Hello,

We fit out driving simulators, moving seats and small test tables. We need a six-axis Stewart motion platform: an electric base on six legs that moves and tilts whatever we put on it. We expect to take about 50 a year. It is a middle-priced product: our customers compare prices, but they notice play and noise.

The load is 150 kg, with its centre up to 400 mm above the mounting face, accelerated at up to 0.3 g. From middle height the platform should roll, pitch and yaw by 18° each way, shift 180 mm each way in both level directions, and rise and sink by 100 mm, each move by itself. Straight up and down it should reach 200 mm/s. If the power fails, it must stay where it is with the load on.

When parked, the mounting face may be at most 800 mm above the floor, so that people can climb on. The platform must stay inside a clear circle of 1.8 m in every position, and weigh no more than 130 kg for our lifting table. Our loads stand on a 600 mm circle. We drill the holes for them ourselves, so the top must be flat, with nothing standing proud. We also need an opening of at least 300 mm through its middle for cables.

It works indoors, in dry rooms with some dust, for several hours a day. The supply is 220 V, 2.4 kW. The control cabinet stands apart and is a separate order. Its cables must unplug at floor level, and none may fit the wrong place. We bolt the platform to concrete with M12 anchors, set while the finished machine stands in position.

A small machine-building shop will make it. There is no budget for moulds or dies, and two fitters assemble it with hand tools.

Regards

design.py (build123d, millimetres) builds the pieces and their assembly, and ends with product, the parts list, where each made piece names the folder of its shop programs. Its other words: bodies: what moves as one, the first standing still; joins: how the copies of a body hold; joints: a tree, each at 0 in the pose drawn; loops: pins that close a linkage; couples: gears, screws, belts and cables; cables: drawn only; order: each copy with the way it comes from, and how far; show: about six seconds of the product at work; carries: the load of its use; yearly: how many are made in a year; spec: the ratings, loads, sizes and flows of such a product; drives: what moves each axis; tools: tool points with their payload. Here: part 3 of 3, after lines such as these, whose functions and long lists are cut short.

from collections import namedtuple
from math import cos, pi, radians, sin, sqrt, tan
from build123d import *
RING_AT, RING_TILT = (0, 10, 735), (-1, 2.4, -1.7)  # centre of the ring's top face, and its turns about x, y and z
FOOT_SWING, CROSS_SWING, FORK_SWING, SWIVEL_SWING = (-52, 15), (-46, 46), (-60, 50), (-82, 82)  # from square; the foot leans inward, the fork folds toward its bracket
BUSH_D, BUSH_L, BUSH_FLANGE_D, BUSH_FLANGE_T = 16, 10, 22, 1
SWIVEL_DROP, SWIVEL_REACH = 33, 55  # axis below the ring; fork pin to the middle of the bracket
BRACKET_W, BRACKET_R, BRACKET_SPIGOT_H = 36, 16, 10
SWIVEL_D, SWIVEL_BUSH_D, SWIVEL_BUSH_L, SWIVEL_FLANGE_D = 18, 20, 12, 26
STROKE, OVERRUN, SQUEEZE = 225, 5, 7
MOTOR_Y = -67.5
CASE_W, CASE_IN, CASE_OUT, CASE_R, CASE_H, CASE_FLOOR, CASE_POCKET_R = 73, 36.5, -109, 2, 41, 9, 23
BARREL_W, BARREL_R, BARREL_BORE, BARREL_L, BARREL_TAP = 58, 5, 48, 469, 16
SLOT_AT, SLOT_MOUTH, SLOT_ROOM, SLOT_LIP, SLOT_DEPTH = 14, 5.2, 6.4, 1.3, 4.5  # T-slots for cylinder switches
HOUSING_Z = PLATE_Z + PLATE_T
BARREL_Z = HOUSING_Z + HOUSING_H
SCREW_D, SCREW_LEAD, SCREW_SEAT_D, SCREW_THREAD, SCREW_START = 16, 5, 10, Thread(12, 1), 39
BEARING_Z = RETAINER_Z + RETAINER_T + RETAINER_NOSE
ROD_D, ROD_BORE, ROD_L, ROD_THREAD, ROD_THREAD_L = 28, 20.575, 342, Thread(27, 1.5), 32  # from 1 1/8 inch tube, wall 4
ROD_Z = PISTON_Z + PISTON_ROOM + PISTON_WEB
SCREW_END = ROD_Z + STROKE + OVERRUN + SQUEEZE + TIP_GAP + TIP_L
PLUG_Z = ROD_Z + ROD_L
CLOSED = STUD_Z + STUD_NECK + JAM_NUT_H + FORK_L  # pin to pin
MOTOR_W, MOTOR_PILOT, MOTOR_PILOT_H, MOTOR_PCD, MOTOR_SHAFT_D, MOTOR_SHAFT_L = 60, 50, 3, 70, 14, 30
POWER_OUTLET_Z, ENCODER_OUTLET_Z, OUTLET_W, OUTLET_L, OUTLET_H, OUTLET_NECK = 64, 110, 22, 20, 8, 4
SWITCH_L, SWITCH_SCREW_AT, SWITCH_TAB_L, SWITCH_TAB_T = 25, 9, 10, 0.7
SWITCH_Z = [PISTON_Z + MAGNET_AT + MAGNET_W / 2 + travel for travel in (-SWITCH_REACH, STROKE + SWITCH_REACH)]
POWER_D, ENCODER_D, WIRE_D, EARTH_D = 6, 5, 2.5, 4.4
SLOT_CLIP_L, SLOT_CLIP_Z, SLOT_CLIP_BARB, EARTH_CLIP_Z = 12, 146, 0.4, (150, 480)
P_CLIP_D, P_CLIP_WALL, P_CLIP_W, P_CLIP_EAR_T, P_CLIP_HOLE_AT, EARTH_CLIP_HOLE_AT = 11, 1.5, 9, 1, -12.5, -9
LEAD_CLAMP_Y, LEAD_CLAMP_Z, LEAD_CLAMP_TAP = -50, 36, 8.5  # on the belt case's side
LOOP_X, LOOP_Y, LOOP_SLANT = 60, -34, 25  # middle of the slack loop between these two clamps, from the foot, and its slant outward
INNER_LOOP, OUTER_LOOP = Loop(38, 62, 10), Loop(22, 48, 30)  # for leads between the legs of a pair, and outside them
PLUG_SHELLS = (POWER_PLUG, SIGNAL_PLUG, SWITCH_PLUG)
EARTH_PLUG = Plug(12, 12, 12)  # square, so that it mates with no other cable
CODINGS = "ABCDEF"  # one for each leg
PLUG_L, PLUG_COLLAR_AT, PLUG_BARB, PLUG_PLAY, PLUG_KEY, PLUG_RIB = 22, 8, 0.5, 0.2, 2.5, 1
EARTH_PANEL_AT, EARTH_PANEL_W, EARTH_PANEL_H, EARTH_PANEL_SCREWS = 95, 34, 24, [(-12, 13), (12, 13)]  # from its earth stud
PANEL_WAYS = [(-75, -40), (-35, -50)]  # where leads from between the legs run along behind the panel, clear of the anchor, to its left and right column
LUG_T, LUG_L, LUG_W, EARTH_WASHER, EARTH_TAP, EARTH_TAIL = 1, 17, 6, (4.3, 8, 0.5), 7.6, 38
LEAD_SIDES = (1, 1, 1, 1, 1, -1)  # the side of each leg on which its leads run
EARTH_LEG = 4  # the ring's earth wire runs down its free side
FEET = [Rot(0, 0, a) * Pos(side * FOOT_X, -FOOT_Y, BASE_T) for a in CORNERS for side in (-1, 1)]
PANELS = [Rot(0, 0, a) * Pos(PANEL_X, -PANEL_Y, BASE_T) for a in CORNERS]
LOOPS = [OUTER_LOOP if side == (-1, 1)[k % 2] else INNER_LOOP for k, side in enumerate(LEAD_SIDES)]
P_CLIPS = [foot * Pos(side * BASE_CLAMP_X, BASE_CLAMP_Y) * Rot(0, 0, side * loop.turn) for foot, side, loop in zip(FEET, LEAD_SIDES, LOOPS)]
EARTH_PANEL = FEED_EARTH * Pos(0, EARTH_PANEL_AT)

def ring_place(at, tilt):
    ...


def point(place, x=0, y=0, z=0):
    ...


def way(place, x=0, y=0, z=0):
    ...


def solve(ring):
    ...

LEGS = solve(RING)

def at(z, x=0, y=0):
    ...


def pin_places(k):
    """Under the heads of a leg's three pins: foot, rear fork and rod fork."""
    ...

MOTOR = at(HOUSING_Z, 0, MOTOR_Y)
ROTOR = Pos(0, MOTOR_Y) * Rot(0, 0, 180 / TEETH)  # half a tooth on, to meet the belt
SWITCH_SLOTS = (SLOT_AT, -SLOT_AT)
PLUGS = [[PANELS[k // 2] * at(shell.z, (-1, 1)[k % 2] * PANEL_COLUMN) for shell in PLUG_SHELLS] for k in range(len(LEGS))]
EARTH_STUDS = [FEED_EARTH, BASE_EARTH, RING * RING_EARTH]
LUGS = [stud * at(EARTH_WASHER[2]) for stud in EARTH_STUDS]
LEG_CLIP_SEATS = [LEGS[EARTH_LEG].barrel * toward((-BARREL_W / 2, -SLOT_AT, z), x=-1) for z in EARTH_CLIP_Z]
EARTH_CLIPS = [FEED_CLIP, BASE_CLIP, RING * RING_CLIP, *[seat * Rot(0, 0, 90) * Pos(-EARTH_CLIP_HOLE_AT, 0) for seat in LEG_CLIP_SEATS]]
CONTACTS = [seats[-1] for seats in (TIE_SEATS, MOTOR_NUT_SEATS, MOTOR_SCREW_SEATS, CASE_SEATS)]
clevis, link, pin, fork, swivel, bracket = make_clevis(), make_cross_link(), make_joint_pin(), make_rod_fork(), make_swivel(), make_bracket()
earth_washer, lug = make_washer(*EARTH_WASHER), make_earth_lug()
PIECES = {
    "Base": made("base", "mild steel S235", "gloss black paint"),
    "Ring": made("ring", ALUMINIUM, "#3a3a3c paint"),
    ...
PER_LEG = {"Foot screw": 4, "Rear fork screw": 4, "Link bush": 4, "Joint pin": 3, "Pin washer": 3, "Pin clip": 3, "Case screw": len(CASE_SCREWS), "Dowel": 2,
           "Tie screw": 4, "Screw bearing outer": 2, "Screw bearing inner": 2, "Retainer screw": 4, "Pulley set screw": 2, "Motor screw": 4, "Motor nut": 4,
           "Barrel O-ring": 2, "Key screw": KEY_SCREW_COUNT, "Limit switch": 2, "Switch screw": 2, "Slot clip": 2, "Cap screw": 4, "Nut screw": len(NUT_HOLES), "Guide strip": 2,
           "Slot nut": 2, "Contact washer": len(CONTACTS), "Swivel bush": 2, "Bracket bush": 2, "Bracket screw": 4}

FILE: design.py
def copies(k, *pieces):
    """Leg k's copies of these pieces; (piece, i) is only its i-th."""
    names = []
    for piece in pieces:
        name, *which = piece if isinstance(piece, tuple) else (piece,)
        count = PER_LEG.get(name, 1)
        if name == "Rear fork":
            names.append(f"Clevis-{len(LEGS) + k + 1}")
        else:
            names += [f"{name}-{k * count + i + 1}" for i in which or range(count)]
    return names


def leg_plugs(k):
    return [f"{job} plug {CODINGS[k]}-1" for job in ("Power", "Signal", "Switch")]


def pin_set(i):
    return ("Joint pin", i), ("Pin washer", i), ("Pin clip", i)


def xyz(vector):
    return [round(v, 5) for v in vector]


LEG_CLIP_NUTS, LEG_CLIPS, LEG_CLIP_SCREWS = ["Slot nut-13", "Slot nut-14"], ["Earth clip-4", "Earth clip-5"], ["Earth clip screw-1", "Earth clip screw-2"]


def leg_bodies(k):
    bodies = {
        "link": ("Cross link", "Link bush"),
        "barrel": ("Rear fork", "Rear fork screw", *pin_set(1), "Belt case", "Case screw", "Dowel", "Motor plate", "Tie screw", "Bearing housing", "Screw bearing outer",
                   "Bearing retainer", "Retainer screw", "Dust seal", "Belt", "Motor flange", "Motor stator", "Motor screw", "Motor nut", "Stop collar", "Rear buffer",
                   "Barrel O-ring", "Barrel", "Guide key", "Key screw", "Grease nipple", "Breather", "Limit switch", "Slot nut", "Switch screw", "Slot clip",
                   "Contact washer", "Front cap", "Cap screw", "Rod bush", "Rod wiper", "Lead clamp", "Lead clamp screw"),
        "screw": ("Ball screw", "Screw bearing inner", "Seal spacer", "Lock nut", "Screw key", "Screw pulley", ("Pulley set screw", 0), "Tip guide", "Tip washer", "Tip screw"),
        "rotor": ("Motor rotor", "Motor key", "Motor pulley", ("Pulley set screw", 1)),
        "rod": ("Ball nut", "Nut screw", "Piston", "Guide strip", "Magnet strip", "Wear block", "Rod", "Front buffer", "Rod plug", "Spin bush",
                "Push bearing cage", "Pull bearing cage"),
        "fork": ("Spin stud", "Push bearing plate", "Pull bearing plate", "Stud nut", "Jam nut", "Rod fork", *pin_set(2)),
        "swivel": ("Swivel", "Swivel bush", "Swivel washer", "Swivel nut"),
    }
    return {f"{body} {k + 1}": copies(k, *pieces) + (LEG_CLIP_NUTS + LEG_CLIPS + LEG_CLIP_SCREWS if (body, k) == ("barrel", EARTH_LEG) else []) for body, pieces in bodies.items()}


def leg_joins(k):
    # Bought bushes, seals and dowels are drawn without the oversize that presses them
    pairs = [("Link bush", "Cross link", "press"), ("Swivel bush", "Swivel", "press"), ("Spin bush", "Rod plug", "press"), ("Dowel", "Motor plate", "press"),
             ("Rod bush", "Front cap", "press"), ("Rod wiper", "Front cap", "press"), ("Front buffer", "Rod", "press"), ("Rear buffer", "Stop collar", "press"),
             ("Dust seal", "Bearing retainer", "press"), ("Magnet strip", "Piston", "glue"), ("Guide strip", "Piston", "snap"), ("Bracket bush", "Bracket", "press"),
             ("Stop collar", "Bearing housing", "press"), ("Slot clip", "Barrel", "snap")]
    joins = [[copy, *copies(k, host), how] for piece, host, how in pairs for copy in copies(k, piece)]
    joins += [[plug, f"Plug panel-{k // 2 + 1}", "snap"] for plug in leg_plugs(k)]
    return joins + [[clip, pin, "snap"] for clip, pin in zip(copies(k, "Pin clip"), copies(k, "Joint pin"))]


# The pinned joints need no stops: with every mix of legs at either rigid stop, each stays inside its swing and no two links meet.
def swing(parent, child, axis, limits):
    """A pinned joint's range, counted from the pose as drawn."""
    angle = way(parent, z=1).get_signed_angle(way(child, z=1), way(child, **{axis: 1}))
    return [round(limit - angle + 90 * round(angle / 90), 1) for limit in limits]


def leg_joints(k):
    """Two pivots at the foot, the driven slide, the spin and the fork pin; then the screw and the motor."""
    leg, n = LEGS[k], k + 1

    def joint(name, parent, child, place, axis, kind="hinge", **more):
        return {"name": f"{name} {n}", "type": kind, "on": parent if parent == "base" else f"{parent} {n}", "moves": f"{child} {n}",
                "at": xyz(place.position), "axis": xyz(way(place, **{axis: 1})), **more}

    return [joint("foot pivot", "base", "link", leg.link, "x", range=swing(leg.foot, leg.link, "x", FOOT_SWING)),
            joint("cross pivot", "link", "barrel", leg.barrel, "y", range=swing(leg.link, leg.barrel, "y", CROSS_SWING)),
            joint("leg", "barrel", "rod", leg.rod * at(ROD_Z), "z", "slide", range=[round(-leg.out, 2), round(STROKE - leg.out, 2)]),
            joint("spin", "rod", "fork", leg.rod * at(PLUG_Z), "z"),
            joint("fork pin", "fork", "swivel", leg.fork, "y", range=swing(leg.fork, leg.swivel, "y", FORK_SWING)),
            joint("screw", "barrel", "screw", leg.barrel * at(BEARING_Z), "z"),
            joint("motor", "barrel", "rotor", leg.barrel * MOTOR, "z")]


def swivel_bearings(k):
    """The middles of the two bushes in which a leg's swivel turns."""
    half = (BRACKET_W - SWIVEL_BUSH_L) / 2 + BUSH_FLANGE_T
    return [{"at": xyz(point(LEGS[k].swivel, z=SWIVEL_REACH + z)), "axis": xyz(way(LEGS[k].swivel, z=1))} for z in (-half, half)]

def leg_couples(k):
    n = k + 1
    return [{"follows": f"screw {n}", "drive": f"leg {n}", "ratio": -360 / SCREW_LEAD, "between": copies(k, "Ball screw", "Ball nut"), "unit": True},
            {"follows": f"motor {n}", "drive": f"screw {n}", "between": copies(k, "Motor pulley", "Screw pulley"), "belt": copies(k, "Belt")[0]}]


# 1.27 N m at 3000 rpm through the belt (95%) and a 5 mm lead (90%); the motor gives three times that for a moment
MOTOR_TORQUE, MOTOR_RPM, EFFICIENCY, PAYLOAD = 1.27, 3000, 0.85, 150
THRUST = round(2 * pi * MOTOR_TORQUE * EFFICIENCY / SCREW_LEAD * 1000, -1)


SLOT_LEAD_X = BARREL_W / 2 - SLOT_DEPTH + WIRE_D / 2


def through(body, place, spot, heading):
    return [body, xyz(point(place, *spot)), xyz(way(place, *heading).normalized())]


def cable(d, route):
    return {"d": d, "finish": "black rubber", "through": route}


def leg_cables(k):
    """The leads sweep round the belt case to a clamp on its side, so that no outlet is pulled or flexed. From there they hang in a loop to a clamp on the base."""
    # With any mix of legs at their stops the loop is still 25 longer than the gap between these clamps, bends to R 27 or more, and clears foot and case
    side, loop = LEAD_SIDES[k], LOOPS[k]
    down, bore_at, mouth = (0, 0, -1), P_CLIP_D / 2 + P_CLIP_WALL, P_CLIP_W / 2 + 1

    def on_leg(spot, heading):
        return through(f"barrel {k + 1}", LEGS[k].barrel, *[(side * x, y, z) for x, y, z in (spot, heading)])

    def into(across, over, plug, pole=0):
        """Both clamps, the loop and the plug, for a lead that lies so far off the middle of the bundle."""
        upper = [on_leg((CASE_W / 2 + bore_at + across, LEAD_CLAMP_Y + over, LEAD_CLAMP_Z + z), down) for z in (mouth, -mouth)]
        slack = through("base", FEET[k] * Pos(side * LOOP_X, LOOP_Y, loop.z) * Rot(0, 0, -side * LOOP_SLANT) * Rot(-loop.fall, 0, 0), (side * across, 0, over), (0, 1, 0))
        lower = [through("base", P_CLIPS[k], (side * across, y, bore_at + over), (0, 1, 0)) for y in (-mouth, mouth)]
        x, y = PANEL_WAYS[k % 2]
        crossing = [through("base", PANELS[k // 2], (x, y - side * across, (bore_at + PLUG_SHELLS[plug].z) / 2 + over), (1, 0, 0.2))] if loop == INNER_LOOP else []
        return [*upper, slack, *lower, *crossing, through("base", PLUGS[k][plug], (0, -PLUG_COLLAR_AT, pole), (0, 1, 0))]

    outlet_y = MOTOR_Y - (MOTOR_W + OUTLET_H) / 2
    power_z, encoder_z = (HOUSING_Z + z - OUTLET_L / 2 - OUTLET_NECK for z in (POWER_OUTLET_Z, ENCODER_OUTLET_Z))
    power = [on_leg((0, outlet_y, power_z), down), on_leg((19, -127, 87), (1, -0.45, -0.7)), on_leg((47, -125, 79), (1, 0.65, 0)),
             on_leg((64, -84, 83), (-0.15, 1, 0)), *into(ENCODER_D / 2, 0, 0)]
    encoder = [on_leg((0, outlet_y, encoder_z), (0.3, -0.2, -1)), on_leg((20, -110, 145), (0.5, -0.1, -1)), on_leg((41, -88, 100), (0.2, 1, -1)),
               *into(-POWER_D / 2, 0, 1)]
    switches = [[on_leg((SLOT_LEAD_X, y, z - SWITCH_L / 2), down), on_leg((SLOT_LEAD_X, y, SLOT_CLIP_Z - SLOT_CLIP_L), down), on_leg((36, y - 4, BARREL_Z - 4), (0.4, -0.5, -1)),
                 on_leg((44, lane - 34, 76 - lane), (0, -1, -0.9)), *into(-0.8, lane, 2, pole)]
                for z, y, lane, pole in zip(SWITCH_Z, SWITCH_SLOTS, (3.8, -3.8), (WIRE_D / 2, -WIRE_D / 2))]
    return [cable(POWER_D, power), cable(ENCODER_D, encoder), *[cable(WIRE_D, route) for route in switches]]


def earth_wires():
    """The base's, from its stud to the earth plug; and the ring's, which runs up a leg and rolls in a wide loop between two screwed clamps."""
    leg = f"barrel {EARTH_LEG + 1}"

    def on_leg(spot, heading):
        return through(leg, LEGS[EARTH_LEG].barrel, spot, heading)

    def lug(body, i, heading):
        return through(body, LUGS[i], (0, LUG_L, LUG_W / 2), (0, heading, 0))

    def clamped(body, i, heading):
        return [through(body, EARTH_CLIPS[i], (0, heading * y, EARTH_D / 2 + P_CLIP_WALL), (0, heading, 0)) for y in (-P_CLIP_W, P_CLIP_W)]

    up, down, away = (0, 0, 1), (0, 0, -1), (-1, -0.5, 0)
    to_ring = [lug("base", 1, 1), *clamped("base", 1, 1), on_leg((-50, 22, 4), (-0.6, -1, 0.2)), on_leg((-62, -25, 50), up), *clamped(leg, 3, -1), *clamped(leg, 4, -1),
               on_leg((-60, -18, 520), away), on_leg((-87, -31, 490), down), on_leg((-87, -31, 420), down), on_leg((-116, -45, 385), away),
               on_leg((-145, -59, 420), up), on_leg((-105, -44, 590), (0.4, 0, 1)), on_leg((-30, -58, 670), (1, -0.1, 0.5)), *clamped("ring", 2, -1), lug("ring", 2, -1)]
    to_plug = [lug("base", 0, 1), *clamped("base", 0, 1), through("base", EARTH_PANEL, (0, -PLUG_COLLAR_AT, EARTH_PLUG.z), (0, 1, 0))]
    return [cable(EARTH_D, to_plug), cable(EARTH_D, to_ring)]


def step(k, pieces, place=None, travel=0, **heading):
    names = [name for piece in pieces for name in ([f"{piece} {k + 1}"] if piece[0] == "@" else copies(k, piece))]
    return {"put": names, **({"from": xyz(way(place, **heading)), "travel": travel} if place else {})}


def leg_order(k):
    """A leg is built on the bench, from the ball screw outward.

    Every screw and both of the rod's threads get thread locker, which also seals the key's screws in the barrel's wall.
    The switches' screws, which bear on plastic tabs, take 0.1 N m, the earth clips' 0.5, the motor's 2 and the swivel's nut 30.
    The stud's nut is drawn 1.5 N m beyond its own drag, which preloads the greased bearings with 1 kN.
    A fitting sleeve holds the guide strips shut while the barrel goes on.
    """
    leg, side = LEGS[k], LEAD_SIDES[k]
    b, rotor = leg.barrel, leg.barrel * ROTOR

    def put(*pieces, at=None, by=0, **heading):
        return step(k, pieces, at, by, **heading)

    def wound(*pieces):  # strips are laid round the piston, and the endless belt is looped over the screw's pulley
        return {"put": copies(k, *pieces), "in_place": "wound"}

    def group(name, *steps):
        return {"group": f"{name} {k + 1}", "steps": list(steps)}

    def contact(i):
        return put(("Contact washer", i), at=b * CONTACTS[i], z=1, by=120)

    def bearing(i, by):
        return put(("Screw bearing outer", i), ("Screw bearing inner", i), at=b, z=-1, by=by)

    return [
        group("retainer", put("Bearing retainer"), put("Dust seal", at=b, z=-1, by=15)),
        group("housing", put("Bearing housing"), put("Stop collar", at=b, z=1, by=15), bearing(1, by=35), bearing(0, by=25), put("@retainer", at=b, z=-1, by=15),
              put("Retainer screw", at=b, z=-1, by=20), put("Rear buffer", at=b, z=1, by=25), put(("Barrel O-ring", 0), at=b, z=1, by=60)),
        group("tube", put("Barrel"), {"put": copies(k, "Guide key"), "path": [xyz(way(b, y=5)), xyz(way(b, z=BARREL_L))]}, put("Key screw", at=b, y=-1, by=15),
              put("Grease nipple", at=b, y=1, by=15), put("Breather", at=b, y=-1, by=15),
              put("Limit switch", at=b, x=side, by=10), put("Slot nut", at=b, z=1, by=BARREL_L), put("Switch screw", at=b, x=side, by=10), put("Slot clip", at=b, x=side, by=10),
              *(earth_clipping() if k == EARTH_LEG else [])),
        group("cap", put("Front cap"), put("Rod bush", at=b, z=-1, by=35), put("Rod wiper", at=b, z=1, by=15),
              put(("Barrel O-ring", 1), at=b, z=-1, by=25)),
        group("motor", put("Motor flange", "Motor stator", "Motor rotor"), put("Motor key", at=rotor, x=1, by=15), put("Motor pulley", at=b, z=-1, by=35),
              put(("Pulley set screw", 1), at=rotor, y=1, by=20)),
        group("rod end", put("Rod plug"), put("Spin bush", at=b, z=1, by=35), put("Push bearing cage", "Push bearing plate", at=b, z=1, by=15),
              put("Spin stud", at=b, z=1, by=55), put("Pull bearing cage", "Pull bearing plate", at=b, z=-1, by=25), put("Stud nut", at=b, z=-1, by=25)),
        group("cross", put("Cross link"), *[put(("Link bush", i), at=leg.link, by=20, **{axis: s}) for i, (axis, s) in enumerate((("x", -1), ("x", 1), ("y", -1), ("y", 1)))]),
        group("cylinder",
              put("Ball screw", "Ball nut"), put("Piston", at=b, z=1, by=SCREW_END), put("Nut screw", at=b, z=-1, by=30), wound("Guide strip"), wound("Magnet strip"),
              put("Wear block", at=b, y=-1, by=15), put("@housing", at=b, z=-1, by=135), put("Seal spacer", at=b, z=-1, by=50), put("Lock nut", at=b, z=-1, by=45),
              put("Tip guide", at=b, z=1, by=20), put("Tip washer", at=b, z=1, by=10), put("Tip screw", at=b, z=1, by=20), put("Rod", at=b, z=1, by=ROD_L),
              put("Front buffer", at=b, z=1, by=ROD_L), put("@tube", at=b, z=1, by=CLOSED), put("@cap", at=b, z=1, by=120), put("Cap screw", at=b, z=1, by=35),
              put("Motor plate", at=b, z=-1, by=55), contact(0), put("Tie screw", at=b, z=-1, by=60), put("Dowel", at=b, z=-1, by=15),
              put("Screw key", at=b, x=1, by=15), put("Screw pulley", at=b, z=-1, by=35), put(("Pulley set screw", 0), at=b, y=-1, by=20),
              wound("Belt"), put("@motor", at=b, z=1, by=50), contact(1), put("Motor nut", at=b, z=-1, by=12), contact(2), put("Motor screw", at=b, z=1, by=130),
              put("Belt case", at=b, z=-1, by=45), contact(3), put("Case screw", at=b, z=-1, by=55), put("Rear fork", at=b, z=-1, by=15), put("Rear fork screw", at=b, z=-1, by=45),
              put("Lead clamp", at=b, x=side, by=15), put("Lead clamp screw", at=b, x=side, by=20),
              put("@rod end", at=b, z=1, by=45), put("Jam nut", at=b, z=1, by=40), put("Rod fork", at=b, z=1, by=30),
              put("@cross", at=leg.link, z=-1, by=40), *pinning(k, 1)),
        group("eye", put("Swivel"), *[put(("Swivel bush", i), at=leg.swivel, y=s, by=20) for i, s in enumerate((-1, 1))]),
    ]


def ring_order():
    """The brackets are screwed to the ring on the bench, with its underside up."""
    def bracket(k):
        leg = LEGS[k]
        bushes = [step(k, [("Bracket bush", i)], leg.swivel, 20, z=s) for i, s in enumerate((-1, 1))]
        return [{"group": f"pillow {k + 1}", "steps": [step(k, ["Bracket"]), *bushes]}, step(k, ["@pillow"], leg.bracket, 20, z=1), step(k, ["Bracket screw"], leg.bracket, 45, z=1)]

    return {"group": "top", "steps": [{"put": ["Ring-1"]}, *[entry for k in EACH for entry in bracket(k)], *earthing(2)]}


def closing(k):
    """One leg at a time has its leads clamped while it lies beside its foot, and is then pinned there and held up.

    Its swivel slides through the fork into the bracket, and is pinned.
    The ring is slid onto the first swivel, and rests on an assembly stand until the last leg is closed.
    """
    leg = LEGS[k]
    return [step(k, ["Cable clamp"], leg.foot, 15, z=1), step(k, ["Clamp screw"], leg.foot, 20, z=1),
            {"put": [f"@cylinder {k + 1}"], "path": [xyz(way(leg.link, y=-30)), xyz(way(leg.foot, y=-150))]}, *pinning(k, 0),
            step(k, ["@eye"], leg.swivel, 130, z=-1), *pinning(k, 2),
            *([{"put": ["@top"], "path": [xyz(way(leg.swivel, z=70)), [0, 0, 100]]}] if k == 0 else []),
            step(k, ["Swivel washer"], leg.swivel, 25, z=1), step(k, ["Swivel nut"], leg.swivel, 25, z=1)]


def earth_clipping():
    """The clips for the ring's earth wire go on with the wire in them; their nuts slide in before the end blocks shut the slot."""
    return [{"put": LEG_CLIP_NUTS, "from": xyz(way(LEGS[EARTH_LEG].barrel, z=1)), "travel": BARREL_L},
            *[{"put": names, "from": xyz(way(LEG_CLIP_SEATS[0], z=1)), "travel": 15} for names in (LEG_CLIPS, LEG_CLIP_SCREWS)]]


def pinning(k, i):
    place = pin_places(k)[i]
    return [step(k, [("Joint pin", i)], place, 50, z=-1), step(k, [("Pin washer", i)], place, 10, z=1), step(k, [("Pin clip", i)], place, 20, x=-1)]


def every(*pieces):
    return [name for k in range(len(LEGS)) for name in copies(k, *pieces)]


def earthing(i):
    """The steps that build up an earth stud and the clamp behind it."""
    names = [f"Earth {piece}-{i + 1}" for piece in ("washer", "lug", "screw", "clip")] + [f"Clamp screw-{len(P_CLIPS) + i + 1}"]
    return [{"put": [name], "from": xyz(way(EARTH_STUDS[i], z=1)), "travel": 15} for name in names]


def move(seconds, shift=(0, 0, 0), tilt=(0, 0, 0)):
    """The six leg travels that bring the ring to this pose, counted from mid height."""
    target = solve(ring_place(Vector(0, 0, MID_HEIGHT) + Vector(shift), tilt))
    return {"move": {f"leg {k + 1}": round(b.out - a.out, 1) for k, (a, b) in enumerate(zip(LEGS, target))}, "seconds": seconds}


MID_HEIGHT = 844
UP, EACH = [0, 0, 1], range(len(LEGS))

product = {
    "name": "Six-axis Stewart motion platform",
    "yearly": 50,
    "pieces": PIECES,
    "bodies": {"base": ["Base-1"], **{name: body for k in EACH for name, body in leg_bodies(k).items()},
               "ring": ["Ring-1", "Earth washer-3", "Earth lug-3", "Earth screw-3", "Earth clip-3", "Clamp screw-9", *every("Bracket", "Bracket bush", "Bracket screw")]},
    "joins": [*[join for k in EACH for join in leg_joins(k)], ["Earth plug-1", "Earth panel-1", "snap"]],
    "joints": [*[joint for k in EACH for joint in leg_joints(k)],
               {"name": "swivel 1", "type": "hinge", "on": "swivel 1", "moves": "ring", **swivel_bearings(0)[0],
                "range": swing(LEGS[0].swivel * Rot(0, 90, 0), LEGS[0].bracket, "x", SWIVEL_SWING)}],
    "loops": [{"between": [f"swivel {k + 1}", "ring"], **bearing} for k in EACH[1:] for bearing in swivel_bearings(k)],
    "couples": [couple for k in EACH for couple in leg_couples(k)],
    "drives": [{"joint": f"leg {k + 1}", "by": copies(k, "Motor stator", "Motor rotor"), "rated": THRUST, "peak": 3 * THRUST,
                "speed": MOTOR_RPM * SCREW_LEAD / 60, "brake": True} for k in EACH],
    # From mid height the ring shifts by 200, heaves by 120 or turns by 20 degrees, at up to 0.3 g, with the load's centre up to 400 above it.
    # A leg then carries 315 N at rest, 660 at the edge and 1170 there at 0.3 g. With any mix of legs at their switches it holds at most 1170 N,
    # or 1310 with the load 50 off centre, both under the rated thrust; 0.3 g raises that to 1920 for a moment, and at the rigid stops it is 1900.
    # The brake's 2 N m hold 2510 N without help from friction: 2.1 times the largest standing load between the switches.
    # The base is bolted down by three M12 anchors, which belong to the site, before the drives are switched on: loose, it would tip at 0.32 g at the edge,
    # and at 0.19 g in the farthest pose. They are drilled and set through the finished machine. A 2 g stop on the brakes pulls on one with 4.2 kN.
    "tools": [{"on": "Ring-1", "at": list(RING_AT), "payload_kg": PAYLOAD}],
    # The cabinet stands apart and is left out; its cables latch onto the plugs in the panel at each corner and in the earth panel.
    #   220 V AC, 25 A: mains through isolator, breaker, filter and two safety contactors to six 400 W servo drives (2.8 A rated, 8.4 A peak each);
    #   each drive has its own breaker and braking resistor, and trips when its motor is overloaded.
    #   24 V DC, 5 A: control supply for the controller, six brakes (0.45 A each) and twelve switches.
    #   5 V DC, 0.2 A: from each drive to its encoder.
    #   Motor k: U, V, W and earth of drive k; brake k: that drive's brake relay; both by the 6 mm lead (4 x 0.75 + 2 x 0.25 mm2) and power plug k.
    #   Encoder k: serial input of drive k, with battery, by the 5 mm lead and signal plug k.
    #   Switches of leg k (home and lower limit, upper limit): limit inputs of drive k, by two 2.5 mm leads that share switch plug k, so they can't be swapped.
    #   The three plugs of a leg differ in shell and poles, and the six legs in coding: each cable fits one plug only.
    #   Stop button, on the cabinet, two channels: opens the contactors, takes the torque off all six drives and lets the brakes close.
    #   Pilot loop, 24 V: through the earth plug's two short contacts, which are bridged on the machine's side; opens the contactors when that plug is pulled.
    #   Earth: each motor by its power lead. Its cylinder from the bare flange through a motor screw and its nut to the plate, and from there through
    #   a tie screw to the barrel and a case screw to the belt case; contact washers cut the anodising under them, and the threads are masked.
    #   The base by a 4 mm2 wire from the cabinet, through the earth plug to its own stud. The ring, which the bushes insulate,
    #   by a highly flexible 4 mm2 wire between a second stud on the base and its own.
    "cables": [*[lead for k in EACH for lead in leg_cables(k)], *earth_wires()],
    "order": [{"put": ["Base-1"]}, {"put": every("Clevis"), "from": UP, "travel": 20}, {"put": every("Foot screw"), "from": UP, "travel": 45},
              {"put": [f"Plug panel-{i + 1}" for i in range(len(PANELS))], "from": UP, "travel": 15},
              {"put": every("Panel screw"), "from": UP, "travel": 45}, {"put": ["Earth panel-1"], "from": UP, "travel": 15},
              {"put": [f"Earth panel screw-{i + 1}" for i in range(len(EARTH_PANEL_SCREWS))], "from": UP, "travel": 45}, *earthing(0), *earthing(1), ring_order(),
              *[entry for k in EACH for entry in leg_order(k) + closing(k)],
              *[{"put": leg_plugs(k), "from": xyz(way(PANELS[k // 2], y=-1)), "travel": 20} for k in EACH],
              {"put": ["Earth plug-1"], "from": xyz(way(EARTH_PANEL, y=-1)), "travel": 20}],
    "show": [move(0.8), move(0.6, tilt=(18, 0, 0)), move(0.7, tilt=(0, 18, 0)), move(0.9, tilt=(-12, -12, 0)), move(0.7, tilt=(0, 0, 22)),
             move(0.7, shift=(150, 0, 0)), move(0.7, shift=(0, -150, 0)), move(0.9, shift=(0, 0, 120)), {"move": {f"leg {k + 1}": 0 for k in EACH}, "seconds": 1.2}],
    "carries": [{"on": ["Ring-1"], "newtons": round(9.81 * PAYLOAD)}],
    "spec": {"grams": 118000, "size": [None, None, 750], "volts": 220, "watts": 2400},
}
